Our automation customers load presses and welding cells with steel blanks, and suction cups drop oily or perforated sheet. We need a small pneumatic magnetic gripper block for the end of a robot arm.

1. Volume: 800 a year.
2. Grip on thick steel: 548 N straight pull and 130 N sideways before it slips. Rated payload is 11 kg at a safety factor of five.
3. Grip on single thin sheets: 415 N on 1 mm, 163 N on 0.5 mm.
4. It must take one 2 mm blank, 200 x 200 mm, off a stack and leave the next.
5. If the air fails, it must stay as it was, gripping or released. No electric supply to the tool.
6. Filtered air through two G1/8 ports. It must switch at 3.8 bar within 300 ms and withstand 8 bar.
7. Arm mounts: 3/8-18 NPT on top, 15 mm deep; on one side M8, 12 mm deep, midway between two 6 mm dowels 30 mm apart and 10 mm deep. The gripping face lies 99 mm below the top face and 90 mm below the side mount's axis.
8. Our plug-in proximity switches must report both states. They fit round slots of 1.8 mm radius with a 3 mm mouth, or T-slots 6.5 x 3.2 mm with a 5.2 mm mouth.
9. Footprint within 52 x 68 mm. It must land between ribs 10 mm high that stand 32 mm apart.
10. Mass up to 750 g.
11. Our wear plate fixes from below with four M3 screws on a 34.9 x 34.5 mm pattern.
12. Works from -20 to +80 °C, on oily sheet.

The maker is a tooling firm with milling, turning, grinding, sheet-metal work and printing, and suppliers of extrusions, castings, mouldings, rubber, coatings, magnets and pneumatic parts.

The designer's answer:

**One sheet, and no more**

The grip must survive a loss of air, so permanent magnets hold and air only switches them. The stack decides the kind of field. One large magnet turned under two poles would be the simplest switch, but on a 50 mm face each pole would be some 20 mm wide, and its field would reach through several 2 mm blanks. I use seven narrow poles of alternating polarity instead, 3.5 mm thick at a pitch of 7.75 mm. Their field closes mostly within a 2 mm top sheet.

The poles are 24.5 mm long, which fits between the ribs with room for a wall. After the 0.2 mm chamfers the seven feet have about 7 x 24.1 x 3.1 = 520 mm². A pull of 548 N then means 1.05 MPa, or about 1.6 T at the feet. Mild steel carries that.

**Switching with 3.8 bar**

To switch, I slide a pack of magnets 12 mm up from the poles into a steel channel, the shunt, which short-circuits them. Six N48SH magnets of 22 x 12 x 3 mm stand between seven steel plates, one plate over each pole, with like faces toward each other. The plates are therefore north and south in turn.

Flat plates on flat poles would cling with an estimated 970 N. With 50 N for seals and guides, lifting them would take 1020 / 118 = 8.6 bar on the largest piston that fits. So the plates end in 90 degree teeth that stand in vees of the poles with a gap of 0.5 mm, measured vertically. The slanted gap still passes the flux, but the pull falls to an estimated 325 N.

The piston must lift 325 + 50 = 375 N. At 3.8 bar, with a 10 mm rod, a 36 mm bore gives 357 N and fails. A 40 mm bore gives 0.38 x 1178 mm² = 448 N. It leaves 3 mm of wall at the sides of a 46 mm block and 2.8 mm at the T-slots, so I take it. Release should come at 375 / 118 = 3.2 bar.

The gap governs both grip and release, and a long chain of heights lies behind it. I don't tolerance that chain. A shim between rod and piston, picked after measuring, sets the gap within 0.05 mm.

**Stops that spare the magnets**

Teeth and vees never touch in work. A solid land on each piston face ends the stroke, on the divider below and on the cap above. At 8 bar the lower land takes 1005 N of air and 325 N of pull. On about 100 mm² that is 13 MPa, little for aluminium. A nitrile ring inside each land stands 0.3 mm proud and softens the landing.

A bronze bush guides the rod and an acetal band guides the piston. Neither stops the pack from turning, so two acetal pads in the nose run on the plates' ground edges with 0.12 mm a side. Over their 29 mm length this allows 0.5 degrees. The outermost tooth strays 0.2 mm of the 0.5 mm it has.

**Switch slots against the pack**

The slots must run past the piston, which carries a ring magnet for the switches. They also come within 23 mm of the axis, where a pack 49 mm long has to rise. Full-width plates at its ends would hit them. The two end plates each carry the flux of one magnet only, so I make them 8 mm wide, with one tooth, and they rise between the slots in a channel 9.7 mm wide.

**Three blocks**

The housing is a cap with the arm mounts, a body with the cylinder, and a nose with the poles. The body has two round slots, two T-slots and a port rib, all constant along its length. Milling undercut slots in 800 blocks a year is slow work, and casting them needs long cores, so the body is sawn from its own 6063 extrusion and then bored, pocketed and ported. Cap and nose have features from several sides and no constant section. They are milled from 6061, which also keeps the nose from shorting the poles.

The nose steps in to 28.5 mm for the lowest 11 mm, to pass the ribs. The wear plate's threads go in the shoulders.

Two M5 x 75 screws on one diagonal tie cap, body and nose together. Air at 8 bar on the 41.5 mm cap seat gives 1082 N. With 548 N of grip each screw carries 815 N, or 57 MPa on 14.2 mm². Their preload must be higher still to keep the joints shut; its torque is to be worked out for the 5.5 mm of thread they engage in the nose. Dowels locate the joints.

The top thread needs more depth than the 13.7 mm cap has. A spigot on the cap closes the cylinder and leaves 2.7 mm under the bored hole.

**Poles that stay level**

The sheet pulls each pole down with 548 / 7 = 78 N, and the pack pulls it up. Five poles drop in from inside and hang by 5 mm heads on the nose's floor. The end poles lie partly under the switch slots, so they go in from below, up to the roof of a blind window. Two 1.2 mm grooved pins in each pole take the other direction; at 39 N a pin the shear is 35 MPa. Epoxy seals the windows.

Seats facing opposite ways, cut in two set-ups, won't bring seven feet level, and a small step costs much grip. So the feet keep 0.2 mm of stock and are ground together in the finished nose, to one plane within 0.01 mm and 0.3 mm proud. That removes the nickel there, and bare steel may slip on oily sheet. As drawn they are only oiled. The rest of the nose must be masked and the feet given a coat of electroless nickel with diamond grit, some 0.02 mm thick over the grit; it isn't in the model yet.

**Air and seals**

Port A drives the pack down and grips; port B lifts it. Both sit on the front rib and feed the cylinder through 1.5 mm passages, which throttle the piston. A seal that rubs over a drilled passage can be cut. Passage A therefore opens into the cap's wider seat, above a 30 degree ramp, and the divider's O-ring seals on its underside, so it never rubs over passage B.

The chamber under the divider breathes through a sintered bronze disc. The tool has no cables but those of the switches. It needs two air tubes and an outside 5/2 valve that keeps its last position; an emergency stop must never feed port B.

**Assembly and service**

The divider goes into the body from above, and the shunt is screwed on from below, clamping the ledge between them. The pack and its rod follow from below, then the finished nose. With the teeth seated in the vees I measure the rod's end, pick the shim, fit the piston from above and close the cap. For service, the two tie screws open cap and nose. A worn nose is replaced with its poles, and the shim is picked again.

**Check against the brief**

The model that follows does not yet have the feet's coat under 2, nor the changes I ask for under 3 and 5. All three hold up its release.

1. 800 a year: met. Apart from the extrusion die and a cutting die, the made parts need only standard machines, coatings and fixtures.
2. Thick steel: to be tested. I estimate 600 to 630 N with bare feet. The 11 kg payload follows from 548 / 5 / 9.81 = 11.2 kg, for a load centred under the face. The 130 N sideways needs friction of about 0.21, or 130 / 548 = 0.24 if the feet's coat and the change under 3 use up the spare grip, which bare steel may not give in oil. The diamond grit to be added to the feet is meant to bite through the oil; it must be tested on oily sheet, and may cost some grip and mark the blanks.
3. Thin sheet: missed on my estimates for bare feet, with 380 N against 415 N on 1 mm and 155 N against 163 N on 0.5 mm. The first tool is to be measured. Sheet this thin is saturated, so the pole feet must be made narrower to pull harder with the same flux; their width is to be worked out, and may cost grip on thick steel.
4. One blank from the stack: to be tested. The second blank weighs 6.2 N and I estimate a pull of 4.2 N on it. Smaller blanks, or ones stuck by oil, may come along. This stays open: the buyer must be asked whether the stacks have sheet separators.
5. Loss of air: missed when released, and to be tested when gripping. On thick steel the pack's estimated pull of 325 N outweighs the bumper's 120 N; for thin sheet I have no figure. It has to be found, and the lower bumper made softer if the pull doesn't exceed its push. When released and without air, the upper bumper pushes the slider some 0.3 mm down from its stop. The shunt holds its 2 N with an estimated 13 N, so a shock of 5 to 6 g along the axis could switch an unpressurised tool on. A knock on the bench can do that and trap fingers against steel, so a spring detent must hold the raised slider; its place and force are to be worked out, and port A must still overcome it at 3.8 bar.
6. Air: release at 3.2 bar is an estimate, to be tested, as is the 300 ms. A gap 0.1 mm too small would need 3.5 bar. At 8 bar the cylinder's thinnest wall, 2.1 mm at the cap's seat, sees 0.8 x 20.75 / 2.1 = 8 MPa; the 2 mm ledge under the divider, which partly overhangs the magnet chamber, and the 0.9 mm of rib beside the port threads are to be proof-tested.
7. Mounts and heights: met, at 99 and 90 mm. The M8 thread leaves only 0.7 mm of cap below it just inside the side face, and its drilled hole ends about 0.7 mm from the pipe thread. The load and tightening torque these walls can bear must be worked out before an arm is bolted there.
8. Switches: both slot types are there and open at the top. Reading both ends of the 12 mm stroke is to be tested.
9. Footprint: met, 46 x 60.5 mm over the rib. The 28.5 mm step clears the ribs, with its shoulders at 11.3 mm.
10. Mass: met, under 700 g.
11. Wear plate: met, four M3 threads 6 mm deep.
12. Temperature: the magnet grade survives 80 °C, but loses some 0.11 % of its field per degree, or 7 % from 20 °C. That can cost 13 % of the pull and leave 520 to 550 N on thick steel, so 548 N isn't shown when hot. The hot grip must be worked out, and the magnets enlarged if it falls short, with release still under 3.8 bar. Seals and switching pressure at both limits are to be tested. Until the feet are coated, and where their coat wears through, they will rust if they are left dry.

design.py (build123d, millimetres) builds the pieces and their assembly, and ends with product, the parts list, where each made piece names the folder of its shop programs. Its other words: bodies: what moves as one, the first standing still; joins: how the copies of a body hold; joints: a tree, each at 0 in the pose drawn; flexible: thin and springy; stops: copies that meet at the end of a range; order: each copy with the way it comes from, and how far; show: about six seconds of the product at work; stands: false if it is held, hung or bolted down; mounted: what a wall, door or bench holds; carries: the load of its use; yearly: how many are made in a year; spec: the ratings, loads, sizes and flows of such a product; drives: what moves each axis; tools: tool points with their payload.

FILE: design.py
"""Air at port A drives a pack of magnets and steel plates down into the vees of seven fixed poles, which then
hold the sheet. Air at port B lifts the pack into a steel shunt, and the poles let go. Drawn switched on.
Cap, body and nose have their origin on the axis at the pole faces, the datum of all heights."""
from collections import namedtuple
from math import cos, pi, radians, sin, tan

from build123d import *


# Threads and fits
Thread = namedtuple("Thread", "d pitch drill clear head")
M3 = Thread(3, 0.5, 2.5, 3.4, 6.72)  # head: the countersink for ISO 10642
M5 = Thread(5, 0.8, 4.2, 5.5, 11.2)
M8 = Thread(8, 1.25, 6.8, None, None)
G18 = Thread(9.728, 25.4 / 28, 8.8, None, None)  # G1/8, ISO 228
NPT38 = Thread(16.92, 25.4 / 18, 14.94, None, None)  # 3/8-18 NPT at the face, ASME B1.20.1: pitch diameter 15.93, flats within its limits
NPT_TAPER = 1 / 16  # on the diameter
DRILL_POINT = 0.5 / tan(radians(59))  # length of a 118 degree point for each mm of diameter
MOUTH = 0.3  # lead-in of holes and seats
EDGE = 0.2  # broken edges of cap and nose

# Outside
WIDTH, DEPTH, HEIGHT, CORNER = 46, 54, 99, 2
NOSE_Z, SHOULDER_Z, BODY_Z, CAP_Z = 0.3, 11.3, 24.3, 85.3
STEP_W, STEP_CORNER, SHOULDER_BEVEL = 28.5, 1, 3.5
RIB_H, RIB_FACE_W, RIB_ROOT_W, RIB_ROOT_H, SHELF_ANGLE = 6.5, 11.6, 13.4, 1.25, 15
RIB_Y = -DEPTH / 2 - RIB_H
PROFILE_R, RIB_ROOT_R, BODY_EDGE = 0.5, 1, 0.3

C_X, C_Y, C_R, C_MOUTH, C_ANGLE = 9.59, -23.41, 1.8, 3, 22
T_X, T_Y, T_W, T_H, T_MOUTH = 9, 22, 6.5, 3.2, 5.2
SLOT_L, SLOT_R = 76, 0.4
SLOT_END_Y, SLOT_END_R = 26, 0.8  # in the nose the slots end behind a thin wall

# Mounts
NPT_DEPTH, NPT_BORED, NPT_MOUTH_D = 15, 17.3, 18.2
MOUNT_Z, MOUNT_DEPTH, MOUNT_DRILLED = 90, 12, 14
MOUNT_PIN_D, MOUNT_PIN_DEPTH, MOUNT_PIN_DRILL, MOUNT_PIN_Y = 6.02, 10, 5.8, 15  # for 6 m6 dowels, ISO 8734
WEAR_X, WEAR_Y, WEAR_DEPTH, WEAR_DRILLED = 17.45, 17.25, 6, 7.5  # M3 for a wear plate

# Tie screws on one diagonal, the nose's dowels on the other
TIE_X, TIE_Y, TIE_L, TIE_BORE_D, TIE_BORE_DEPTH = 18, 22, 75, 9, 5.2
TIE_WAY_D, TIE_TAPPED, TIE_DRILLED = 5.8, 7.5, 9
TIES = [(TIE_X, -TIE_Y), (-TIE_X, TIE_Y)]
DOWELS = [(-TIE_X, -TIE_Y), (TIE_X, TIE_Y)]
CAP_DOWEL = (-TIE_X, -19.5)  # clocks the cap on its spigot
DOWEL_D, DOWEL_L, DOWEL_DRILL = 3, 8, 2.8
DOWEL_TIGHT, DOWEL_SLIP, DOWEL_REAMED = 2.97, 3.03, 4.5
REAM_RUNOUT = 1  # the drill goes this much deeper than the reamer

# Air
PORT_A_Z, PORT_B_Z, PORT_DEPTH, PORT_DRILLED = 75.3, 56, 7.5, 9.5
PASSAGE_D = 1.5  # throttles the piston to about 0.2 m/s
VENT_X, VENT_Z, VENT_D, VENT_T = 1.2, 45, 7, 3
GRAIN_PITCH, GRAIN_R, GRAIN_H = 1, 1, 0.1  # the vent's sintered face
VENT_SEAT_D, BREATHER_D, BREATHER_DEPTH = 6.92, 3.5, 10.5

# Poles. The five inner ones go in from inside and hang by their heads on the pocket's floor. The end poles lie under
# the sensor slots, so they go in from below, up to the roofs of blind windows. The feet keep FOOT_STOCK until all
# seven are fast in the nose, and are then ground as a set: to one plane within 0.01, and NOSE_Z proud within 0.02.
POLES, POLE_PITCH, POLE_L, POLE_T, POLE_R, POLE_EDGE = 7, 7.75, 24.5, 3.5, 0.6, 0.2
POLE_H, POLE_HEAD_T, POLE_HEAD_Z, WINDOW_PLAY = 6.5, 5, 2.7, 0.05
FOOT_STOCK = 0.2  # takes up the scatter of seats, coats, epoxy and pin holes
WINDOW_L, WINDOW_W = POLE_L + 2 * WINDOW_PLAY, POLE_T + 2 * WINDOW_PLAY
POLE_PIN_D, POLE_PIN_WALL, POLE_PIN_MOUTH = 1.2, 0.8, 0.1  # the wall is the nose's metal under each pin
POLE_PIN_Z = NOSE_Z + POLE_PIN_WALL + POLE_PIN_D / 2
POLE_PIN_L = 5  # its grooves grip the drilled holes of nose and pole, and it is driven to the bottom
POLE_PIN_DRILLED = POLE_PIN_L - (STEP_W - POLE_L) / 2
POLE_YS = [(k - POLES // 2) * POLE_PITCH for k in range(POLES)]

# The plates' teeth stand in 90 degree vees of the poles, and never touch them. The slanted gap passes the flux
# with a pull of little over half the grip, so that the piston can lift the pack off again
VEE_PITCH, TIP_W = 8, 1
AIR_GAP = 0.5  # along z, between the flanks of teeth and vees; 0.4 to 0.6 works, and the shim on the rod sets it within 0.05
VEE_DEPTH = (VEE_PITCH - TIP_W) / 2
VEE_XS = (-VEE_PITCH, 0, VEE_PITCH)
PACK_Z = POLE_H - VEE_DEPTH + TIP_W / 2 + AIR_GAP

# Magnet pack: each plate stands over its pole, and the narrow end plates rise between the sensor slots
STROKE = 12
MAGNET_W, MAGNET_H, MAGNET_T, MAGNET_EDGE = 22, 12, 3, 0.3
PLATE_T, PLATE_R, END_PLATE_W, BOND_LINE = 4.3, 0.5, VEE_PITCH, 0.1
PLATE_LEAD_IN, PLATE_SLOPE = 0.5, 30  # the tips lead the magnets in, the sloping shoulders lead the plate into the shunt
PACK_PITCH = PLATE_T + MAGNET_T + 2 * BOND_LINE
PLATE_YS = [(k - POLES // 2) * PACK_PITCH for k in range(POLES)]
MAGNET_YS = [y + PACK_PITCH / 2 for y in PLATE_YS[:-1]]
PLATE_H = VEE_DEPTH + MAGNET_H
CARRIER_W, CARRIER_H, CARRIER_EDGE = 24.2, 7.5, 0.5
CHANNEL_W, LIP_H = MAGNET_W + 2 * BOND_LINE, 1.5  # the magnets seat in a channel under the carrier
CARRIER_L = 2 * PLATE_YS[-1] - PLATE_T
CARRIER_Z = PACK_Z + PLATE_H
COMB_W, COMB_X, COMB_R = PLATE_T + 0.1, 4.2, 1.6  # the carrier's slots for the plates' ears
EAR_X, EAR_OUTER_X, EAR_H, END_EAR_H = 5.6, 11, 6.75, 8
PACK_PIN_D, PACK_PIN_L = DOWEL_D, 20
PACK_PIN_X, PACK_PIN_Z = (EAR_X + EAR_OUTER_X) / 2, CARRIER_H / 2
END_SCREW_L, END_TAPPED, END_DRILLED = 10, 6.5, 8

# Magnet chamber
POCKET_W, POCKET_L, POCKET_R, CEILING_Z = POLE_L + 0.7, CARRIER_L + 0.9, 2, 45.7
POCKET_LEAD_IN, RELIEF_X = 0.4, 11.2
TONGUE_W, TONGUE_L = 9.7, 51
CHAMBER_W, CHAMBER_R = 32.6, 4
SHUNT_T, SHUNT_R, SHUNT_L, SHUNT_H, SHUNT_LEAD_IN = 2.66, 2.6, 34.5, 20, 1
SHUNT_INSIDE, SHUNT_HOLE_D = POLE_L + 1.5, 16
SHUNT_SCREW_Y, SHUNT_SCREW_L, SHUNT_TAPPED, SHUNT_DRILLED = 12.5, 6, 4.5, 5.5

# Two greased acetal pads keep the pack from turning by the plates' ground edges: 0.5 degrees, or 0.2 at a tooth, at most.
# Their play takes up the scatter between rod and nose, and the acetal's growth at 80 C.
# The round ends of its seat keep each pad in the nose's wall, and the body covers it
GUIDE_PLAY = 0.12
GUIDE_W = POLE_L + 2 * GUIDE_PLAY
PAD_SEAT_L, PAD_SEAT_W, PAD_SEAT_X, PAD_Z = 31, 7, 14.5, 12.8
PAD_L, PAD_H, PAD_EDGE = PAD_SEAT_L - 0.2, BODY_Z - PAD_Z - 0.1, 0.5

# Cylinder
BORE_D, LEDGE_H, FLOOR_Z, ROOF_Z = 40, 2, 54, 79
LEAD_IN_L, LEAD_IN_ANGLE = 1.5, 30
CAP_SEAT_D, CAP_SEAT_Z = 41.5, 77.3  # passage A opens into this wider bore, where the piston's seal passes it untouched
SPIGOT_PLAY, SPIGOT_EDGE = 0.06, 0.5
SPIGOT_D = CAP_SEAT_D - SPIGOT_PLAY
PASSAGE_A_Z, PASSAGE_B_Z = ROOF_Z - PASSAGE_D / 2, FLOOR_Z + PASSAGE_D / 2
RING_CORD, RING_GLAND, RING_GROOVE_W = 1.5, 1.2, 2  # ISO 3601 O-rings, squeezed 20 %
CAP_RING_ID, CAP_RING_ROOT_D, CAP_RING_Z = 39, CAP_SEAT_D - 2 * RING_GLAND, 82
KEYWAY_W, KEYWAY_L, KEYWAY_R, VOID_STOCK = 22, 30.8, 7.5, 0.75  # the opening in the ledge, milled from the extrusion's void

# Divider, measured from the chamber's ceiling. It seals on the ledge, so that its O-ring rubs over neither passage.
# Its key clocks it and the shunt within 0.4 degrees, and ends NIP short, so that their screws clamp the ledge
DIVIDER_D, DIVIDER_H = BORE_D - SPIGOT_PLAY, FLOOR_Z - CEILING_Z
KEY_W, KEY_L, KEY_R, KEY_EDGE, NIP = KEYWAY_W - 0.1, KEYWAY_L - 0.4, 8, 0.4, 0.2
DIVIDER_RING_ID, FACE_GROOVE_ID, FACE_GROOVE_OD = 33, 33.4, 37.6  # its stretch keeps the ring in the groove
HUB_D, HUB_L = SHUNT_HOLE_D - 0.2, 2.6
ROD_SIZE, ROD_WAY_D, BUSH_D, BUSH_L, BUSH_PRESS = 10, 10.3, 12, 6, 0.06
ROD_GROOVE_D, ROD_GROOVE_Z, ROD_GROOVE_W, ROD_SEAL_W = 14, 4.1, 3.15, 2.8

# Piston, measured from its underside. A raised land on each face is the solid end stop, with a slot for the air.
# The bumper inside it stands 0.3 proud and only softens the landing: its 120 N are a third of the pack's pull
LAND_D, LAND_H, AIR_SLOT_W = 25.2, 0.8, 3.2
PISTON_D, PISTON_H, PISTON_EDGE = BORE_D - 0.4, ROOF_Z - FLOOR_Z - STROKE - 2 * LAND_H, 0.7
PISTON_Z = FLOOR_Z + LAND_H
SEAL_ROOT_D, SEAL_GROOVE_Z, SEAL_GROOVE_W, SEAL_W = 32, 1.5, 3.5, 3
BAND_ROOT_D, BAND_GROOVE_Z, BAND_GROOVE_W, BAND_GAP, BAND_PLAY = 37, 6.2, 3, 1.5, 0.08
SEAL_SQUEEZE = 0.15  # of a seal's depth
SENSOR_OD, SENSOR_ID, SENSOR_H, GLUE_PLAY = 34, 26, 3, 0.1
BUMPER_OD, BUMPER_ID, BUMPER_T, RECESS_DEPTH = 22, 18, 2, 0.9
RECESS_D = BUMPER_OD + 2 * GLUE_PLAY
ROD_SEAT_DEPTH, ROD_RING_Z, PISTON_SCREW_L = 5.5, 3.2, 12

# The shim between rod and piston takes up the whole chain of heights. With the nose on and the teeth seated in the vees,
# the rod's end is measured from the divider, and shims of 0.1 to 0.9 in all are picked, in steps of 0.05
SHIM_T, SHIM_PLAY = 0.5, 0.1

# Rod, measured from its shoulder on the carrier
ROD_Z = CARRIER_Z + CARRIER_H
ROD_D, ROD_L, ROD_EDGE = ROD_SIZE - 0.03, PISTON_Z + ROD_SEAT_DEPTH - SHIM_T - ROD_Z, 0.5
STUD_L, RELIEF_D, RELIEF_W = 7.3, 3.8, 1.3
FLATS_AF, FLATS_L, ROD_TAPPED, ROD_DRILLED = 8, 3.5, 9, 10.5

DOWN = (Align.CENTER, Align.CENTER, Align.MAX)
UP = (Align.CENTER, Align.CENTER, Align.MIN)
ON_BASE = (Align.CENTER, Align.MIN)


def on_face(normal, *points):
    """Places for holes that enter a face with this outward normal."""
    return Locations(*[Plane(origin=p, z_dir=normal) for p in points])


def hole(d, depth, point=False, mouth=0.0):
    """A hole at each current place, with the drill's point and a 45 degree lead-in if asked."""
    Cylinder(d / 2, depth, align=DOWN, mode=Mode.SUBTRACT)
    if point:
        with Locations((0, 0, -depth)):
            Cone(0, d / 2, d * DRILL_POINT, align=DOWN, mode=Mode.SUBTRACT)
    if mouth:
        Cone(d / 2, d / 2 + mouth, mouth, align=DOWN, mode=Mode.SUBTRACT)


def tapped(thread, depth, drilled, point=True, mouth=MOUTH):
    hole(thread.drill, drilled, point)
    hole(thread.d, depth, mouth=mouth)


def reamed(d, depth, drill):
    hole(drill, depth + REAM_RUNOUT, point=True)
    hole(d, depth, mouth=MOUTH)


def countersunk(thread, depth):
    hole(thread.clear, depth, mouth=(thread.head - thread.clear) / 2)


def funnel(d, z, length):
    """A lead-in for seals, which widens the bore d from z upward."""
    with Locations((0, 0, z)):
        Cone(d / 2, d / 2 + length * tan(radians(LEAD_IN_ANGLE)), length, align=UP, mode=Mode.SUBTRACT)


def bevels(plane, size, *corners):
    """Cuts a 45 degree bevel or vee right through, at each of these points of the plane."""
    with BuildSketch(plane) as diamonds:
        with Locations(*corners):
            RegularPolygon(size, 4)
    extrude(diamonds.sketch, amount=DEPTH, both=True, mode=Mode.SUBTRACT)


def groove(inner_d, outer_d, z, width):
    """Cuts a ring about the axis, from z upward."""
    with BuildSketch(Plane.XY.offset(z)) as ring:
        Circle(outer_d / 2)
        Circle(inner_d / 2, mode=Mode.SUBTRACT)
    extrude(ring.sketch, amount=width, mode=Mode.SUBTRACT)


def block_corners(width, corner):
    """Outline of a block with chamfered corners, anticlockwise from the front right."""
    x, y = width / 2, DEPTH / 2
    right = [(x - corner, -y), (x, corner - y), (x, y - corner), (x - corner, y)]
    return right + [(-px, py) for px, py in reversed(right)]


def body_corners():
    """The block's outline with the port rib, as x, y and corner radius. The rib's shelves run out in the C-slots."""
    shelf_x = RIB_ROOT_W / 2 + RIB_ROOT_H / tan(radians(SHELF_ANGLE))
    rib = [(RIB_FACE_W / 2, RIB_Y, PROFILE_R), (RIB_ROOT_W / 2, -DEPTH / 2 - RIB_ROOT_H, RIB_ROOT_R), (shelf_x, -DEPTH / 2, RIB_ROOT_R)]
    block = [(x, y, PROFILE_R) for x, y in block_corners(WIDTH, CORNER)]
    return rib + block + [(-x, y, r) for x, y, r in reversed(rib)]


def rounded_polygon(corners):
    with BuildSketch() as outline:
        Polygon(*[(x, y) for x, y, _ in corners], align=None)
        for x, y, r in corners:
            if r:
                fillet(outline.vertices().sort_by_distance((x, y, 0))[0], r)
    return outline.sketch


def sensor_slots(radius=0.0):
    """The four slots, open to the outside."""
    with BuildSketch() as slots:
        with Locations((T_X, T_Y)):
            Rectangle(T_W, T_H, align=ON_BASE)
            if radius:
                fillet(slots.vertices(), radius)
            Rectangle(T_MOUTH, 2 * T_H, align=ON_BASE)
        with Locations(Location((C_X, C_Y), C_ANGLE)):
            Circle(C_R)
            Rectangle(C_MOUTH, 2 * C_MOUTH, align=(Align.CENTER, Align.MAX))
        mirror(about=Plane.YZ)
    return slots.sketch


def c_slot_end(side):
    """Centre of the round end of a C-slot's mouth in the nose."""
    run = (SLOT_END_Y - C_MOUTH / 2 + C_Y) / cos(radians(C_ANGLE))
    return side * (C_X + run * sin(radians(C_ANGLE))), C_Y - run * cos(radians(C_ANGLE))


def make_cap():
    with BuildPart() as cap:
        with BuildSketch(Plane.XY.offset(CAP_Z)):
            Polygon(*block_corners(WIDTH, CORNER), align=None)
        extrude(amount=HEIGHT - CAP_Z)
        chamfer(cap.edges().filter_by(Plane.XY), EDGE)
        extrude(sensor_slots(), amount=HEIGHT, mode=Mode.SUBTRACT)
        # The spigot closes the cylinder and keeps the top mount blind
        with Locations((0, 0, CAP_Z)):
            Cylinder(SPIGOT_D / 2, CAP_Z - ROOF_Z, align=DOWN)
        chamfer(cap.edges().sort_by(Axis.Z)[0], SPIGOT_EDGE)
        groove(CAP_RING_ROOT_D, CAP_SEAT_D, CAP_RING_Z - RING_GROOVE_W / 2, RING_GROOVE_W)
        # Top mount, 3/8-18 NPT with its taper
        with Locations((0, 0, HEIGHT)):
            for d, depth in ((NPT38.drill, NPT_BORED), (NPT38.d, NPT_DEPTH)):
                Cone((d - depth * NPT_TAPER) / 2, d / 2, depth, align=DOWN, mode=Mode.SUBTRACT)
            Cone(NPT38.drill / 2, NPT_MOUTH_D / 2, (NPT_MOUTH_D - NPT38.drill) / 2, align=DOWN, mode=Mode.SUBTRACT)
        with Locations(*[(x, y, HEIGHT) for x, y in TIES]):
            hole(TIE_BORE_D, TIE_BORE_DEPTH)
            hole(M5.clear, HEIGHT - CAP_Z)
        # Side mount, M8 between two dowels
        with on_face((1, 0, 0), (WIDTH / 2, 0, MOUNT_Z)):
            tapped(M8, MOUNT_DEPTH, MOUNT_DRILLED, point=False, mouth=EDGE)
        with on_face((1, 0, 0), *[(WIDTH / 2, y, MOUNT_Z) for y in (-MOUNT_PIN_Y, MOUNT_PIN_Y)]):
            reamed(MOUNT_PIN_D, MOUNT_PIN_DEPTH, MOUNT_PIN_DRILL)
        with on_face((0, 0, -1), (*CAP_DOWEL, CAP_Z)):
            reamed(DOWEL_SLIP, DOWEL_REAMED, DOWEL_DRILL)
    return cap.part


def body_section():
    """The extrusion, with its slots, centre void and tie screw holes."""
    outline, slots = rounded_polygon(body_corners()), sensor_slots(SLOT_R)
    with BuildSketch() as section:
        add(outline)
        add(slots, mode=Mode.SUBTRACT)
        RectangleRounded(KEYWAY_W - 2 * VOID_STOCK, KEYWAY_L - 2 * VOID_STOCK, KEYWAY_R, mode=Mode.SUBTRACT)
        with Locations(*TIES):
            Circle(TIE_WAY_D / 2, mode=Mode.SUBTRACT)
    return section.sketch


def make_body():
    with BuildPart() as body:
        extrude(Pos(Z=BODY_Z) * rounded_polygon(body_corners()), amount=CAP_Z - BODY_Z)
        chamfer(body.edges().filter_by(Plane.XY), BODY_EDGE)
        extrude(sensor_slots(SLOT_R), amount=HEIGHT, mode=Mode.SUBTRACT)
        with Locations(*[(x, y, CAP_Z) for x, y in TIES]):
            hole(TIE_WAY_D, CAP_Z - BODY_Z)
        # The cap's seat and the cylinder bore, each with its lead-in, down to the divider's ledge
        with Locations((0, 0, CAP_Z)):
            hole(CAP_SEAT_D, CAP_Z - CAP_SEAT_Z)
            hole(BORE_D, CAP_Z - CEILING_Z - LEDGE_H)
        ramp = (CAP_SEAT_D - BORE_D) / 2 / tan(radians(LEAD_IN_ANGLE))
        funnel(CAP_SEAT_D, CAP_Z - LEAD_IN_L, LEAD_IN_L)
        funnel(BORE_D, CAP_SEAT_Z - ramp, ramp)
        with BuildSketch(Plane.XY.offset(CEILING_Z)):
            RectangleRounded(KEYWAY_W, KEYWAY_L, KEYWAY_R)
        extrude(amount=LEDGE_H, mode=Mode.SUBTRACT)
        # Magnet chamber
        with BuildSketch(Plane.XY.offset(BODY_Z)) as chamber:
            RectangleRounded(CHAMBER_W, POCKET_L, CHAMBER_R)
            RectangleRounded(TONGUE_W, TONGUE_L, POCKET_R)
        extrude(chamber.sketch, amount=CEILING_Z - BODY_Z, mode=Mode.SUBTRACT)
        with BuildSketch(Plane.XY.offset(BODY_Z)):
            RectangleRounded(CHAMBER_W + 2 * MOUTH, POCKET_L + 2 * MOUTH, CHAMBER_R + MOUTH)
        extrude(amount=MOUTH, taper=45, mode=Mode.SUBTRACT)
        # Ports A and B, G1/8, each with a passage to its end of the cylinder
        front = (0, -1, 0)
        with on_face(front, (0, RIB_Y, PORT_A_Z), (0, RIB_Y, PORT_B_Z)):
            tapped(G18, PORT_DEPTH, PORT_DRILLED, point=False)
        with on_face(front, (0, RIB_Y, PASSAGE_A_Z), (0, RIB_Y, PASSAGE_B_Z)):
            hole(PASSAGE_D, -RIB_Y)
        # The chamber breathes through the vent
        with on_face(front, (VENT_X, RIB_Y, VENT_Z)):
            hole(VENT_SEAT_D, VENT_T)
            hole(BREATHER_D, BREATHER_DEPTH, point=True)
        with on_face((0, 0, -1), *[(x, y, BODY_Z) for x, y in DOWELS]):
            reamed(DOWEL_TIGHT, DOWEL_L / 2, DOWEL_DRILL)
        with Locations((*CAP_DOWEL, CAP_Z)):
            reamed(DOWEL_TIGHT, DOWEL_L / 2, DOWEL_DRILL)
    return body.part


def make_nose():
    with BuildPart() as nose:
        # Flange with bevelled shoulders, and the step under it
        with BuildSketch(Plane.XY.offset(SHOULDER_Z)):
            Polygon(*block_corners(WIDTH, CORNER), align=None)
        extrude(amount=BODY_Z - SHOULDER_Z)
        chamfer(nose.edges().group_by(Axis.Z)[-1], EDGE)
        bevels(Plane.XZ, SHOULDER_BEVEL, (-WIDTH / 2, SHOULDER_Z), (WIDTH / 2, SHOULDER_Z))
        with BuildSketch(Plane.XY.offset(NOSE_Z)):
            Polygon(*block_corners(STEP_W, STEP_CORNER), align=None)
        extrude(amount=SHOULDER_Z - NOSE_Z)
        chamfer(nose.edges().group_by(Axis.Z)[0], EDGE)
        # Pocket for the pack, relieved at the carrier's corners
        with BuildSketch(Plane.XY.offset(POLE_HEAD_Z)):
            RectangleRounded(POCKET_W, POCKET_L, POCKET_R)
            RectangleRounded(TONGUE_W, TONGUE_L, POCKET_R)
            with GridLocations(0, POCKET_L - 2 * POCKET_R, 1, 2):
                SlotCenterToCenter(2 * RELIEF_X, 2 * POCKET_R)
        extrude(amount=BODY_Z, mode=Mode.SUBTRACT)
        with BuildSketch(Plane.XZ):
            with Locations((-POCKET_W / 2, BODY_Z), (POCKET_W / 2, BODY_Z)):
                RegularPolygon(POCKET_LEAD_IN, 4)
        extrude(amount=POCKET_L / 2 - POCKET_R, both=True, mode=Mode.SUBTRACT)
        # Seats of the guide pads, with their lead-ins
        with BuildSketch(Plane.XY.offset(PAD_Z)) as seats:
            with GridLocations(2 * PAD_SEAT_X, 0, 2, 1):
                SlotOverall(PAD_SEAT_L, PAD_SEAT_W, rotation=90)
        extrude(amount=BODY_Z - PAD_Z, mode=Mode.SUBTRACT)
        extrude(Pos(Z=BODY_Z - PAD_Z - MOUTH) * seats.sketch, amount=MOUTH, taper=-45, mode=Mode.SUBTRACT)
        # Pole windows and pin holes, with their lead-ins; the end windows are blind beside the end plates
        with BuildSketch(Plane.XY.offset(NOSE_Z + EDGE)) as windows:
            with GridLocations(0, POLE_PITCH, 1, POLES):
                RectangleRounded(WINDOW_L, WINDOW_W, POLE_R)
        extrude(amount=POLE_H - NOSE_Z - EDGE, mode=Mode.SUBTRACT)
        extrude(windows.sketch, amount=-EDGE, taper=-45, mode=Mode.SUBTRACT)
        for side in (-1, 1):
            with on_face((side, 0, 0), *[(side * STEP_W / 2, y, POLE_PIN_Z) for y in POLE_YS]):
                hole(POLE_PIN_D, STEP_W / 2, mouth=POLE_PIN_MOUTH)
        # Ends of the sensor slots
        with BuildSketch(Plane.XY.offset(HEIGHT - SLOT_L)):
            with Locations((-T_X, T_Y), (T_X, T_Y)):
                RectangleRounded(T_W, SLOT_END_Y - T_Y, SLOT_END_R, align=ON_BASE)
            with Locations((-C_X, C_Y), (C_X, C_Y)):
                Circle(C_R)
            with Locations(c_slot_end(-1), c_slot_end(1)):
                Circle(C_MOUTH / 2)
        extrude(amount=SLOT_L, mode=Mode.SUBTRACT)
        with on_face((0, 0, -1), *[(x, y, SHOULDER_Z) for x in (-WEAR_X, WEAR_X) for y in (-WEAR_Y, WEAR_Y)]):
            tapped(M3, WEAR_DEPTH, WEAR_DRILLED, mouth=EDGE)
        with Locations(*[(x, y, BODY_Z) for x, y in TIES]):
            tapped(M5, TIE_TAPPED, TIE_DRILLED, mouth=EDGE)
        with Locations(*[(x, y, BODY_Z) for x, y in DOWELS]):
            reamed(DOWEL_SLIP, DOWEL_REAMED, DOWEL_DRILL)
    return nose.part


def pole_bar(head_t):
    """A pole with a chamfered foot, three vees and a pin hole in each end."""
    with BuildPart() as pole:
        with BuildSketch():
            RectangleRounded(POLE_L, POLE_T, POLE_R)
        extrude(amount=POLE_HEAD_Z)
        chamfer(pole.edges().group_by(Axis.Z)[0], POLE_EDGE)
        with BuildSketch(Plane.XY.offset(POLE_HEAD_Z)):
            RectangleRounded(POLE_L, head_t, POLE_R)
        extrude(amount=POLE_H - POLE_HEAD_Z)
        chamfer(pole.edges().group_by(Axis.Z)[-1], POLE_EDGE)
        bevels(Plane.XZ, VEE_DEPTH, *[(x, POLE_H) for x in VEE_XS])
        for side in (-1, 1):
            with on_face((side, 0, 0), (side * POLE_L / 2, 0, POLE_PIN_Z)):
                hole(POLE_PIN_D, POLE_PIN_DRILLED, point=True, mouth=POLE_PIN_MOUTH)
    return pole.part


def make_pole():
    return pole_bar(POLE_HEAD_T)


def make_end_pole():
    return pole_bar(POLE_T)


def make_guide_pad():
    """About the centre of its seat, with the running face toward -x."""
    with BuildPart() as pad:
        with BuildSketch():
            SlotOverall(PAD_L, PAD_SEAT_W, rotation=90)
            with Locations((-PAD_SEAT_X, 0)):
                Rectangle(GUIDE_W, PAD_L, mode=Mode.SUBTRACT)
        extrude(amount=PAD_H)
        chamfer(pad.edges().filter_by(Plane.XY), PAD_EDGE)
    return pad.part


def both_sides(right):
    return right + [(-x, y, r) for x, y, r in reversed(right)]


def plate_corners(width=POLE_L):
    """A pole plate from its three teeth up to the two ears that stand in the carrier: x, y and corner radius."""
    ear_top, outer_tip, slope_top = PLATE_H + EAR_H, VEE_PITCH + TIP_W / 2, PLATE_H + LIP_H
    teeth = [(TIP_W / 2, 0, 0), (VEE_PITCH / 2, VEE_DEPTH, 0), (outer_tip - TIP_W, 0, 0), (outer_tip, 0, 0), (width / 2, width / 2 - outer_tip, 0)]
    shoulder = [(width / 2, slope_top - (width / 2 - EAR_OUTER_X) / tan(radians(PLATE_SLOPE)), PLATE_R), (EAR_OUTER_X, slope_top, PLATE_R)]
    ear = [(EAR_OUTER_X, ear_top, 2 * PLATE_R), (EAR_X, ear_top, 2 * PLATE_R), (EAR_X, PLATE_H, PLATE_R)]
    return both_sides(teeth + shoulder + ear)


def end_plate_corners():
    """An end plate is one tooth wide, and reaches up over the carrier's end."""
    return both_sides([(TIP_W / 2, 0, 0), (END_PLATE_W / 2, VEE_DEPTH, 0), (END_PLATE_W / 2, PLATE_H + END_EAR_H, PLATE_R)])


def make_pole_plate():
    with BuildPart() as plate:
        extrude(rounded_polygon(plate_corners()), amount=PLATE_T)
        bevels(Plane.YZ, PLATE_LEAD_IN, *[(y, z) for y in (0, PLATE_H + EAR_H) for z in (0, PLATE_T)])
        with Locations(*[(x, PLATE_H + PACK_PIN_Z, PLATE_T) for x in (-PACK_PIN_X, PACK_PIN_X)]):
            hole(DOWEL_SLIP, PLATE_T)
    return plate.part


def make_end_plate():
    with BuildPart() as plate:
        extrude(rounded_polygon(end_plate_corners()), amount=PLATE_T)
        bevels(Plane.YZ, PLATE_LEAD_IN, (0, 0), (0, PLATE_T))
        with Locations((0, PLATE_H + CARRIER_H / 2, PLATE_T)):
            countersunk(M3, PLATE_T)
    return plate.part


def make_carrier():
    with BuildPart() as carrier:
        with BuildSketch(Plane.XY.offset(-LIP_H)):
            Rectangle(CARRIER_W, CARRIER_L)
        extrude(amount=LIP_H + CARRIER_H)
        chamfer(carrier.edges().group_by(Axis.Z)[-1], CARRIER_EDGE)
        # Channel for the magnets, with a lead-in on each lip
        Box(CHANNEL_W, CARRIER_L, LIP_H, align=DOWN, mode=Mode.SUBTRACT)
        bevels(Plane.XZ, MOUTH, (-CHANNEL_W / 2, -LIP_H), (CHANNEL_W / 2, -LIP_H))
        with BuildSketch():
            with GridLocations(2 * COMB_X + CARRIER_W, PACK_PITCH, 2, POLES - 2):
                RectangleRounded(CARRIER_W, COMB_W, COMB_R)
        extrude(amount=CARRIER_H, both=True, mode=Mode.SUBTRACT)
        with Locations((0, 0, CARRIER_H)):
            hole(M5.d, CARRIER_H, mouth=EDGE)
        for side in (-1, 1):
            with on_face((0, side, 0), *[(x, side * CARRIER_L / 2, PACK_PIN_Z) for x in (-PACK_PIN_X, PACK_PIN_X)]):
                hole(DOWEL_TIGHT, CARRIER_L / 2, mouth=MOUTH)
            with on_face((0, side, 0), (0, side * CARRIER_L / 2, CARRIER_H / 2)):
                tapped(M3, END_TAPPED, END_DRILLED, mouth=EDGE)
    return carrier.part


def make_shunt():
    """A steel channel, its web's top at z = 0, whose legs carry the raised pack's flux."""
    with BuildPart() as shunt:
        with BuildSketch(Plane.XZ) as channel:
            Rectangle(SHUNT_INSIDE + 2 * SHUNT_T, SHUNT_H, align=(Align.CENTER, Align.MAX))
            with Locations((0, -SHUNT_T)):
                Rectangle(SHUNT_INSIDE, SHUNT_H, align=(Align.CENTER, Align.MAX), mode=Mode.SUBTRACT)
            fillet(channel.vertices().group_by(Axis.Y)[1], SHUNT_R)
            fillet(channel.vertices().group_by(Axis.Y)[-1], SHUNT_R + SHUNT_T)
        extrude(amount=SHUNT_L / 2, both=True)
        bevels(Plane.XZ, SHUNT_LEAD_IN, (-SHUNT_INSIDE / 2, -SHUNT_H), (SHUNT_INSIDE / 2, -SHUNT_H))
        hole(SHUNT_HOLE_D, SHUNT_T)
        with on_face((0, 0, -1), *[(0, y, -SHUNT_T) for y in (-SHUNT_SCREW_Y, SHUNT_SCREW_Y)]):
            countersunk(M3, SHUNT_T)
    return shunt.part


def rim(part, d, z):
    """The round edge of this diameter at this height."""
    return part.edges().filter_by(GeomType.CIRCLE).filter_by(lambda e: abs(2 * e.radius - d) < 1e-3 and abs(e.arc_center.Z - z) < 1e-3)


def make_divider():
    with BuildPart() as divider:
        with BuildSketch(Plane.XY.offset(NIP)):
            RectangleRounded(KEY_W, KEY_L, KEY_R)
        extrude(amount=LEDGE_H - NIP)
        chamfer(divider.edges().group_by(Axis.Z)[0], KEY_EDGE)
        with Locations((0, 0, NIP)):
            Cylinder(HUB_D / 2, HUB_L + NIP, align=DOWN)
        with Locations((0, 0, LEDGE_H)):
            Cylinder(DIVIDER_D / 2, DIVIDER_H - LEDGE_H, align=UP)
        chamfer(rim(divider, HUB_D, -HUB_L) + rim(divider, DIVIDER_D, LEDGE_H) + rim(divider, DIVIDER_D, DIVIDER_H), SPIGOT_EDGE)
        groove(FACE_GROOVE_ID, FACE_GROOVE_OD, LEDGE_H, RING_GLAND)
        with on_face((0, 0, -1), (0, 0, -HUB_L)):
            hole(BUSH_D, BUSH_L, mouth=MOUTH)
            hole(ROD_WAY_D, HUB_L + DIVIDER_H)
        groove(ROD_SIZE, ROD_GROOVE_D, ROD_GROOVE_Z, ROD_GROOVE_W)
        with on_face((0, 0, -1), (0, -SHUNT_SCREW_Y, NIP), (0, SHUNT_SCREW_Y, NIP)):
            tapped(M3, SHUNT_TAPPED, SHUNT_DRILLED, mouth=EDGE)
    return divider.part


def make_piston():
    with BuildPart() as piston:
        Cylinder(PISTON_D / 2, PISTON_H, align=UP)
        chamfer(piston.edges().filter_by(GeomType.CIRCLE), PISTON_EDGE)
        groove(SEAL_ROOT_D, BORE_D, SEAL_GROOVE_Z, SEAL_GROOVE_W)
        groove(BAND_ROOT_D, BORE_D, BAND_GROOVE_Z, BAND_GROOVE_W)
        groove(SENSOR_ID - 2 * GLUE_PLAY, SENSOR_OD + 2 * GLUE_PLAY, PISTON_H - SENSOR_H, SENSOR_H)
        # Each face has its land, cut through for the air, and a recess for a bumper
        with Locations((0, 0, PISTON_H), Plane(origin=(0, 0, 0), x_dir=(1, 0, 0), z_dir=(0, 0, -1))):
            Cylinder(LAND_D / 2, LAND_H, align=UP)
            Box(AIR_SLOT_W, PISTON_D, LAND_H, align=UP, mode=Mode.SUBTRACT)
            with Locations((0, 0, LAND_H)):
                hole(RECESS_D, LAND_H + RECESS_DEPTH)
        # Seat for the rod, with its O-ring
        with on_face((0, 0, -1), (0, 0, RECESS_DEPTH)):
            hole(ROD_SIZE, ROD_SEAT_DEPTH - RECESS_DEPTH, mouth=MOUTH)
        groove(M5.clear, ROD_SIZE + 2 * RING_GLAND, ROD_RING_Z - RING_GROOVE_W / 2, RING_GROOVE_W)
        with Locations((0, 0, PISTON_H - RECESS_DEPTH)):
            countersunk(M5, PISTON_H)
    return piston.part


def make_rod():
    with BuildPart() as rod:
        Cylinder(ROD_D / 2, ROD_L, align=UP)
        Cylinder(M5.d / 2, STUD_L, align=DOWN)
        chamfer(rim(rod, ROD_D, ROD_L) + rim(rod, M5.d, -STUD_L), ROD_EDGE)
        groove(RELIEF_D, ROD_SIZE, -RELIEF_W, RELIEF_W)
        # Spanner flats, which stay below the bush over the whole stroke
        with GridLocations(FLATS_AF + ROD_SIZE, 0, 2, 1):
            Box(ROD_SIZE, ROD_SIZE, FLATS_L, align=UP, mode=Mode.SUBTRACT)
        with Locations((0, 0, ROD_L)):
            tapped(M5, ROD_TAPPED, ROD_DRILLED, mouth=EDGE)
    return rod.part


def ring(outer_d, inner_d, height, gap=0.0):
    """A plain ring on z = 0, cut open on one side if it has a gap."""
    with BuildPart() as part:
        with BuildSketch():
            Circle(outer_d / 2)
            Circle(inner_d / 2, mode=Mode.SUBTRACT)
            if gap:
                Rectangle(gap, outer_d, align=ON_BASE, mode=Mode.SUBTRACT)
        extrude(amount=height)
    return part.part


def make_bumper():
    """Open on one side, so that air reaches the whole piston face when it is seated."""
    return ring(BUMPER_OD, BUMPER_ID, BUMPER_T, AIR_SLOT_W)


# Bought parts
def make_guide_band():
    return ring(BORE_D - BAND_PLAY, BAND_ROOT_D, BAND_GROOVE_W - BAND_PLAY, BAND_GAP)


def make_sensor_magnet():
    return ring(SENSOR_OD, SENSOR_ID, SENSOR_H)


def make_rod_bush():
    return ring(BUSH_D + BUSH_PRESS, ROD_SIZE, BUSH_L)


def make_shim():
    return ring(ROD_SIZE - SHIM_PLAY, M5.d + SHIM_PLAY, SHIM_T)


def make_magnet():
    """Magnetised through its thickness. Every second one is turned round, so the plates are north and south in turn."""
    with BuildPart() as magnet:
        Box(MAGNET_W, MAGNET_T, MAGNET_H, align=UP)
        chamfer(magnet.edges(), MAGNET_EDGE)
    return magnet.part


def seal(inner_d, outer_d, width):
    """A compact, waisted seal with round lips for the room between two diameters, at its free size."""
    with BuildPart() as part:
        with BuildSketch(Plane.XZ):
            with Locations(((inner_d + outer_d) / 4, 0)):
                depth = (outer_d - inner_d) / 2 / (1 - SEAL_SQUEEZE)
                RectangleRounded(depth, width, 0.45 * min(depth, width))
                with GridLocations(0, 1.25 * width, 1, 2):
                    Circle(0.3 * width, mode=Mode.SUBTRACT)
        revolve(axis=Axis.Z)
    return part.part


def o_ring(inner_d):
    with BuildPart() as part:
        Torus((inner_d + RING_CORD) / 2, RING_CORD / 2)
    return part.part


def make_vent():
    """A disc of sintered bronze grains, its face at z = 0."""
    with BuildPart() as vent:
        for k in range(int(VENT_D / GRAIN_PITCH + 1) // 2):
            with PolarLocations(k * GRAIN_PITCH, max(6 * k, 1), start_angle=20 * k):
                Sphere(GRAIN_R, arc_size1=60, align=DOWN)
        with Locations((0, 0, -GRAIN_H)):
            Cylinder(VENT_D / 2, VENT_T - GRAIN_H, align=DOWN)
        chamfer(rim(vent, VENT_D, -VENT_T), MOUTH)
    return vent.part


def pin(d, length):
    with BuildPart() as part:
        Cylinder(d / 2, length, align=UP)
        chamfer(part.edges().filter_by(GeomType.CIRCLE), d / 10)
    return part.part


def socket_screw(thread, length, key, head_d=None):
    """ISO 4762 with a head diameter, else ISO 10642."""
    with BuildPart() as screw:
        Cylinder(thread.d / 2, length, align=DOWN)
        chamfer(rim(screw, thread.d, -length), thread.d / 10)
        if head_d:
            Cylinder(head_d / 2, thread.d, align=UP)
            fillet(rim(screw, head_d, thread.d), thread.d / 10)
        else:
            Cone(thread.d / 2, thread.head / 2, (thread.head - thread.d) / 2, align=DOWN)
        with BuildSketch(Plane.XY.offset(thread.d if head_d else 0)):
            RegularPolygon(key / 2, 6, major_radius=False)
        extrude(amount=-0.7 * key, mode=Mode.SUBTRACT)
    return screw.part


def make_piston_seal():
    return seal(SEAL_ROOT_D, BORE_D, SEAL_W)


def make_rod_seal():
    return seal(ROD_SIZE, ROD_GROOVE_D, ROD_SEAL_W)


def make_bore_o_ring():
    return o_ring(CAP_RING_ID)


def make_divider_o_ring():
    return o_ring(DIVIDER_RING_ID)


def make_rod_o_ring():
    return o_ring(ROD_SIZE)


def make_pole_pin():
    # A solid grooved pin, drawn without the three ridges that stand 0.05 over its diameter
    return pin(POLE_PIN_D, POLE_PIN_L)


def make_pack_pin():
    return pin(PACK_PIN_D, PACK_PIN_L)


def make_dowel():
    return pin(DOWEL_D, DOWEL_L)


def make_tie_screw():
    return socket_screw(M5, TIE_L, key=4, head_d=8.5)


def make_piston_screw():
    return socket_screw(M5, PISTON_SCREW_L, key=3)


def make_shunt_screw():
    return socket_screw(M3, SHUNT_SCREW_L, key=2)


def make_end_screw():
    return socket_screw(M3, END_SCREW_L, key=2)

if __name__ == "__main__":
    pole, end_pole, pole_pin, dowel = make_pole(), make_end_pole(), make_pole_pin(), make_dowel()
    pole_plate, end_plate, magnet, bumper = make_pole_plate(), make_end_plate(), make_magnet(), make_bumper()
    tie_screw, shunt_screw, end_screw = make_tie_screw(), make_shunt_screw(), make_end_screw()
    pack_pin, guide_pad = make_pack_pin(), make_guide_pad()
    to_front, to_rear = Rot(X=90), Rot(Z=180) * Rot(X=90)
    assembly = Compound(children=[
        Location() * make_body(),  # Body-1
        Location() * make_cap(),  # Cap-1
        Location() * make_nose(),  # Nose-1
        *[Pos(0, y, 0) * pole for y in POLE_YS[1:-1]],  # Pole
        *[Pos(0, y, 0) * end_pole for y in (POLE_YS[0], POLE_YS[-1])],  # End pole
        *[Rot(Z=angle) * Pos(PAD_SEAT_X, 0, PAD_Z) * guide_pad for angle in (0, 180)],  # Guide pad
        *[Pos(side * STEP_W / 2, y, POLE_PIN_Z) * Rot(Y=-90 * side) * pole_pin for side in (1, -1) for y in POLE_YS],  # Pole pin
        *[Pos(x, y, HEIGHT - TIE_BORE_DEPTH) * tie_screw for x, y in TIES],  # Tie screw
        *[Pos(x, y, BODY_Z - DOWEL_L / 2) * dowel for x, y in DOWELS],  # Dowel
        Pos(*CAP_DOWEL, CAP_Z - DOWEL_L / 2) * dowel,  # Dowel-3
        Pos(VENT_X, RIB_Y, VENT_Z) * to_front * make_vent(),  # Vent-1
        Pos(Z=CAP_RING_Z) * make_bore_o_ring(),  # Bore O-ring-1
        Pos(Z=CEILING_Z + LEDGE_H + RING_GLAND / 2) * make_divider_o_ring(),  # Divider O-ring-1
        Pos(Z=CEILING_Z) * make_divider(),  # Divider-1
        Pos(Z=CEILING_Z - HUB_L) * make_rod_bush(),  # Rod bush-1
        Pos(Z=CEILING_Z + ROD_GROOVE_Z + ROD_GROOVE_W / 2) * make_rod_seal(),  # Rod seal-1
        Pos(Z=CEILING_Z) * make_shunt(),  # Shunt-1
        *[Pos(0, y, CEILING_Z - SHUNT_T) * Rot(X=180) * shunt_screw for y in (-SHUNT_SCREW_Y, SHUNT_SCREW_Y)],  # Shunt screw
        Pos(Z=CARRIER_Z) * make_carrier(),  # Carrier-1
        *[Pos(0, y + PLATE_T / 2, PACK_Z) * to_front * pole_plate for y in PLATE_YS[1:-1]],  # Pole plate
        Pos(0, -CARRIER_L / 2, PACK_Z) * to_front * end_plate,  # End plate-1
        Pos(0, CARRIER_L / 2, PACK_Z) * to_rear * end_plate,  # End plate-2
        Pos(0, -CARRIER_L / 2 - PLATE_T, CARRIER_Z + CARRIER_H / 2) * to_front * end_screw,  # End screw-1
        Pos(0, CARRIER_L / 2 + PLATE_T, CARRIER_Z + CARRIER_H / 2) * to_rear * end_screw,  # End screw-2
        *[Pos(x, side * CARRIER_L / 2, CARRIER_Z + PACK_PIN_Z) * Rot(X=90 * side) * pack_pin for side in (-1, 1) for x in (-PACK_PIN_X, PACK_PIN_X)],  # Pack pin
        *[Pos(0, y, PACK_Z + VEE_DEPTH) * Rot(Z=180 * k) * magnet for k, y in enumerate(MAGNET_YS)],  # Magnet
        Pos(Z=ROD_Z) * make_rod(),  # Rod-1
        Pos(Z=ROD_Z + ROD_L) * make_shim(),  # Shim-1
        Pos(Z=PISTON_Z) * make_piston(),  # Piston-1
        Pos(Z=PISTON_Z + ROD_RING_Z) * make_rod_o_ring(),  # Rod O-ring-1
        Pos(Z=PISTON_Z + SEAL_GROOVE_Z + SEAL_GROOVE_W / 2) * make_piston_seal(),  # Piston seal-1
        Pos(Z=PISTON_Z + BAND_GROOVE_Z) * make_guide_band(),  # Guide band-1
        Pos(Z=PISTON_Z + PISTON_H - SENSOR_H) * make_sensor_magnet(),  # Sensor magnet-1
        Pos(Z=PISTON_Z + RECESS_DEPTH - BUMPER_T) * bumper,  # Bumper-1
        Pos(Z=PISTON_Z + PISTON_H - RECESS_DEPTH) * bumper,  # Bumper-2
        Pos(Z=PISTON_Z + PISTON_H - RECESS_DEPTH) * make_piston_screw(),  # Piston screw-1
    ])


def copies(name, last, first=1):
    return [f"{name}-{k}" for k in range(first, last + 1)]


def planned(thread, start, end, male=False):
    return {"male": male, "d": thread.d, "pitch": thread.pitch, "from": start, "to": end}


SWITCH_BAR, MOST_BAR, BREAKAWAY, SHEAR, SAFETY_FACTOR = 3.8, 8, 548, 130, 5
LIFT_PER_BAR = 0.1 * pi / 4 * (BORE_D ** 2 - ROD_SIZE ** 2)  # newtons under the piston
ABOVE, BELOW, FRONT, REAR = [0, 0, 1], [0, 0, -1], [0, -1, 0], [0, 1, 0]
ALL_POLES = ["End pole-1", *copies("Pole", POLES - 2), "End pole-2"]
BLACK, GOLD, NICKEL = "#161618 anodised aluminium", "#ecca8a anodised aluminium", "nickel"

product = {
    "name": "Pneumatic magnetic gripper",
    "yearly": 800,
    "pieces": {
        "Body": {"folder": "body", "material": "aluminium 6063-T6", "finish": GOLD},
        "Cap": {"folder": "cap", "material": "aluminium 6061-T6", "finish": BLACK},
        "Nose": {"folder": "nose", "material": "aluminium 6061-T6", "finish": BLACK},
        "Pole": {"folder": "pole", "material": "mild steel S235", "finish": NICKEL},
        "End pole": {"folder": "end_pole", "material": "mild steel S235", "finish": NICKEL},
        "Guide pad": {"folder": "guide_pad", "material": "acetal (POM)", "finish": "white plastic"},
        "Divider": {"folder": "divider", "material": "aluminium 6061-T6", "finish": "aluminium"},
        "Shunt": {"folder": "shunt", "material": "mild steel S235", "finish": "zinc steel"},
        "Carrier": {"folder": "carrier", "material": "aluminium 6061-T6", "finish": "aluminium", "threads": [planned(M5, [0, 0, CARRIER_H], [0, 0, 0])]},
        "Pole plate": {"folder": "pole_plate", "material": "mild steel S235", "finish": NICKEL},
        "End plate": {"folder": "end_plate", "material": "mild steel S235", "finish": NICKEL},
        "Rod": {"folder": "rod", "material": "stainless steel 303", "finish": "stainless steel", "threads": [planned(M5, [0, 0, -RELIEF_W], [0, 0, -STUD_L], male=True)]},
        "Piston": {"folder": "piston", "material": "aluminium 6061-T6", "finish": "aluminium"},
        "Bumper": {"folder": "bumper", "material": "rubber NBR", "finish": "black rubber"},  # 60 Shore A
        "Magnet": {"bought": f"block magnet NdFeB N48SH {MAGNET_W} x {MAGNET_H} x {MAGNET_T}, poles on the broad faces, north marked", "material": "NdFeB", "finish": NICKEL, "grams": 5.9},
        "Sensor magnet": {"bought": f"bonded ring magnet {SENSOR_OD} x {SENSOR_ID} x {SENSOR_H}, axial", "material": "bonded NdFeB", "finish": "dark grey plastic", "grams": 6.5},
        "Piston seal": {"bought": f"pneumatic piston seal {BORE_D} x {SEAL_ROOT_D} x {SEAL_W} NBR, double-acting", "material": "rubber NBR", "finish": "black rubber"},
        "Rod seal": {"bought": f"pneumatic rod seal {ROD_SIZE} x {ROD_GROOVE_D} x {ROD_SEAL_W} PU", "material": "TPU", "finish": "#2f7fb0 rubber"},
        "Guide band": {"bought": f"split piston guide ring {BORE_D} x {BAND_ROOT_D} x {BAND_GROOVE_W} POM", "material": "acetal (POM)", "finish": "white plastic", "flexible": True},
        "Rod bush": {"bought": f"wrapped bronze plain bush {ROD_SIZE} x {BUSH_D} x {BUSH_L}, PTFE lined", "material": "phosphor bronze", "finish": "bronze"},
        "Shim": {"bought": f"shim ring DIN 988 {M5.d} x {ROD_SIZE} x {SHIM_T} A2", "material": "stainless steel 304", "finish": "stainless steel"},
        "Bore O-ring": {"bought": f"ORING {CAP_RING_ID}x{RING_CORD}", "material": "rubber NBR"},
        "Divider O-ring": {"bought": f"ORING {DIVIDER_RING_ID}x{RING_CORD}", "material": "rubber NBR"},
        "Rod O-ring": {"bought": f"ORING {ROD_SIZE}x{RING_CORD}", "material": "rubber NBR"},
        "Vent": {"bought": f"porous sintered bronze breather filter disc {VENT_D} x {VENT_T}", "material": "sintered bronze", "finish": "#cf9f62 bronze", "grams": 0.6},
        "Pole pin": {"bought": f"grooved pin DIN 1473 {POLE_PIN_D} x {POLE_PIN_L} A1", "material": "stainless steel 303", "finish": "stainless steel"},
        "Dowel": {"bought": f"ISO2338 {DOWEL_D}x{DOWEL_L}", "material": "stainless steel 304"},
        "Pack pin": {"bought": f"ISO2338 {PACK_PIN_D}x{PACK_PIN_L}", "material": "stainless steel 304"},
        "Tie screw": {"bought": f"ISO4762 M5x{TIE_L}", "material": "stainless steel 304", "finish": "stainless steel"},
        "Piston screw": {"bought": f"ISO10642 M5x{PISTON_SCREW_L}", "material": "stainless steel 304"},
        "Shunt screw": {"bought": f"ISO10642 M3x{SHUNT_SCREW_L}", "material": "stainless steel 304"},
        "End screw": {"bought": f"ISO10642 M3x{END_SCREW_L}", "material": "stainless steel 304"},
    },
    "bodies": {
        "housing": ["Body-1", "Cap-1", "Nose-1"],
        "slider": ["Piston-1", "Piston seal-1", "Guide band-1", "Sensor magnet-1", "Rod O-ring-1", "Piston screw-1", "Shim-1", "Rod-1", "Carrier-1", *copies("Bumper", 2),
                   *copies("Pole plate", POLES - 2), *copies("End plate", 2), *copies("End screw", 2), *copies("Pack pin", 4), *copies("Magnet", POLES - 1)],
    },
    # Glue is epoxy, and cyanoacrylate on the bumpers; round the poles it seals, and their seats and pins bear the load.
    # All screws and the rod's stud also take medium threadlocker
    "joins": [
        *[[p, "Nose-1", "glue"] for p in ALL_POLES],
        *[[p, "Nose-1", "press"] for p in copies("Pole pin", 2 * POLES)],
        *[[p, pole, "press"] for p, pole in zip(copies("Pole pin", 2 * POLES), 2 * ALL_POLES)],
        *[[p, "Body-1", "press"] for p in ["Vent-1", *copies("Dowel", 3)]],
        ["Rod bush-1", "Divider-1", "press"],
        *[[p, "Carrier-1", "press"] for p in copies("Pack pin", 4)],
        *[[m, p, "glue"] for m, p in zip(copies("Magnet", POLES - 1), [*copies("Pole plate", POLES - 2), "End plate-2"])],
        *[[m, p, "glue"] for m, p in zip(copies("Magnet", POLES - 1), ["End plate-1", *copies("Pole plate", POLES - 2)])],
        *[[p, "Piston-1", "glue"] for p in ["Sensor magnet-1", *copies("Bumper", 2)]],
    ],
    "joints": [{"name": "switch", "type": "slide", "on": "housing", "moves": "slider", "at": [0, 0, FLOOR_Z], "axis": ABOVE, "range": [0, STROKE]}],
    "stops": [{"joint": "switch", "at": 0, "between": ["Piston-1", "Divider-1"]}, {"joint": "switch", "at": STROKE, "between": ["Piston-1", "Cap-1"]}],
    # The only supply is air from an outside 5/2 valve: port A feeds the top of the piston (on), port B its underside (off).
    # There is no electric part. Without air, the pack's pull on the poles or on the shunt keeps the last state.
    # Switched on, the poles grip thick steel with about 630 N, 1 mm sheet with 380 N and 0.5 mm with 155 N. On thick steel the pack
    # pulls with 325 N; with 50 N for seals and guides it lifts off at 3.2 bar, without the bumper's help. An air gap 0.1 smaller
    # takes 3.5 bar, one 0.1 larger grips with 595 N. Switched off, the shunt holds the pack up with 13 N. Speed includes filling.
    "drives": [{"joint": "switch", "by": ["Body-1", "Piston-1"], "rated": round(SWITCH_BAR * LIFT_PER_BAR), "peak": round(MOST_BAR * LIFT_PER_BAR), "speed": 60, "brake": False}],
    "tools": [{"on": "Pole-3", "at": [0, 0, 0], "payload_kg": round(BREAKAWAY / SAFETY_FACTOR / 9.81)}],
    "order": [
        {"group": "divider", "steps": [
            {"put": ["Divider-1"]},
            {"put": ["Rod seal-1"], "from": BELOW, "travel": 15},
            {"put": ["Rod bush-1"], "from": BELOW, "travel": 10},
            {"put": ["Divider O-ring-1"], "from": BELOW, "travel": 10}]},
        {"group": "pack", "steps": [
            {"put": ["Carrier-1"]},
            {"put": ["Rod-1"], "from": ABOVE, "travel": 12},
            {"put": copies("Pole plate", POLES - 2), "from": BELOW, "travel": 12},
            {"put": copies("Pack pin", 2), "from": FRONT, "travel": 25},
            {"put": copies("Pack pin", 4, 3), "from": REAR, "travel": 25},
            {"put": ["End plate-1"], "from": FRONT, "travel": 10},
            {"put": ["End screw-1"], "from": FRONT, "travel": 15},
            {"put": ["End plate-2"], "from": REAR, "travel": 10},
            {"put": ["End screw-2"], "from": REAR, "travel": 15},
            # A brass comb holds the teeth in line and at pitch. A brass blade pushes each magnet home, and thin epoxy is wicked in after
            {"put": copies("Magnet", POLES - 1), "from": BELOW, "travel": 20}]},
        {"group": "piston", "steps": [
            {"put": ["Piston-1"]},
            {"put": ["Sensor magnet-1", "Bumper-2"], "from": ABOVE, "travel": 8},
            {"put": ["Shim-1"], "from": BELOW, "travel": 10},
            {"put": ["Rod O-ring-1", "Bumper-1", "Piston seal-1"], "from": BELOW, "travel": 10},
            {"put": ["Guide band-1"], "from": ABOVE, "travel": 10}]},
        {"group": "nose", "steps": [
            {"put": ["Nose-1"]},
            {"put": copies("Pole", POLES - 2), "from": ABOVE, "travel": 30},
            {"put": copies("End pole", 2), "from": BELOW, "travel": 10},
            {"put": copies("Pole pin", POLES), "from": [1, 0, 0], "travel": 16},
            {"put": copies("Pole pin", 2 * POLES, POLES + 1), "from": [-1, 0, 0], "travel": 16},
            # Once the epoxy is hard, the seven feet are ground in one pass; the nose is washed and the feet are oiled
            {"put": copies("Guide pad", 2), "from": ABOVE, "travel": 15}]},
        {"group": "cap", "steps": [
            {"put": ["Cap-1"]},
            {"put": ["Bore O-ring-1"], "from": BELOW, "travel": 10}]},
        {"put": ["Body-1"]},
        {"put": ["Vent-1"], "from": FRONT, "travel": 8},
        {"put": copies("Dowel", 2), "from": BELOW, "travel": 8},
        {"put": ["Dowel-3"], "from": ABOVE, "travel": 8},
        {"put": ["@divider"], "from": ABOVE, "travel": 50},
        {"put": ["Shunt-1"], "from": BELOW, "travel": 30},
        {"put": copies("Shunt screw", 2), "from": BELOW, "travel": 35},
        {"put": ["@pack"], "from": BELOW, "travel": 45},
        {"put": ["@nose"], "from": BELOW, "travel": 25},
        {"put": ["@piston"], "from": ABOVE, "travel": 40},
        {"put": ["Piston screw-1"], "from": ABOVE, "travel": 45},
        {"put": ["@cap"], "from": ABOVE, "travel": 15},
        {"put": copies("Tie screw", 2), "from": ABOVE, "travel": 85},
    ],
    "show": [
        {"move": {"switch": STROKE}, "seconds": 1}, {"move": {"switch": STROKE}, "seconds": 0.5}, {"move": {"switch": 0}, "seconds": 1},
        {"move": {"switch": 0}, "seconds": 1}, {"move": {"switch": STROKE}, "seconds": 1}, {"move": {"switch": STROKE}, "seconds": 0.5}, {"move": {"switch": 0}, "seconds": 1},
    ],
    "stands": False,
    "mounted": ["Cap-1"],
    "carries": [{"on": ALL_POLES, "newtons": BREAKAWAY}],
    "spec": {
        "size": [WIDTH, DEPTH + RIB_H, HEIGHT],
        "grams": 670,
        "mates": [["Body-1", "G1/8"], ["Cap-1", "3/8 NPT"], ["Cap-1", "M8"], ["Nose-1", "M3"]],
        "loads": [{"in": "Body-1", "bar": MOST_BAR}, {"on": "Pole-3", "newtons": SHEAR, "way": [1, 0, 0], "at": [0, 0, 0]}],
        "flows": [
            {"of": "air", "bar": MOST_BAR, "in": [0, RIB_Y + 1, PORT_A_Z], "out": [0, -BORE_D / 4, PASSAGE_A_Z], "bore": 1},
            {"of": "air", "bar": MOST_BAR, "in": [0, RIB_Y + 1, PORT_B_Z], "out": [0, -BORE_D / 3, FLOOR_Z + LAND_H / 2]},
        ],
    },
}
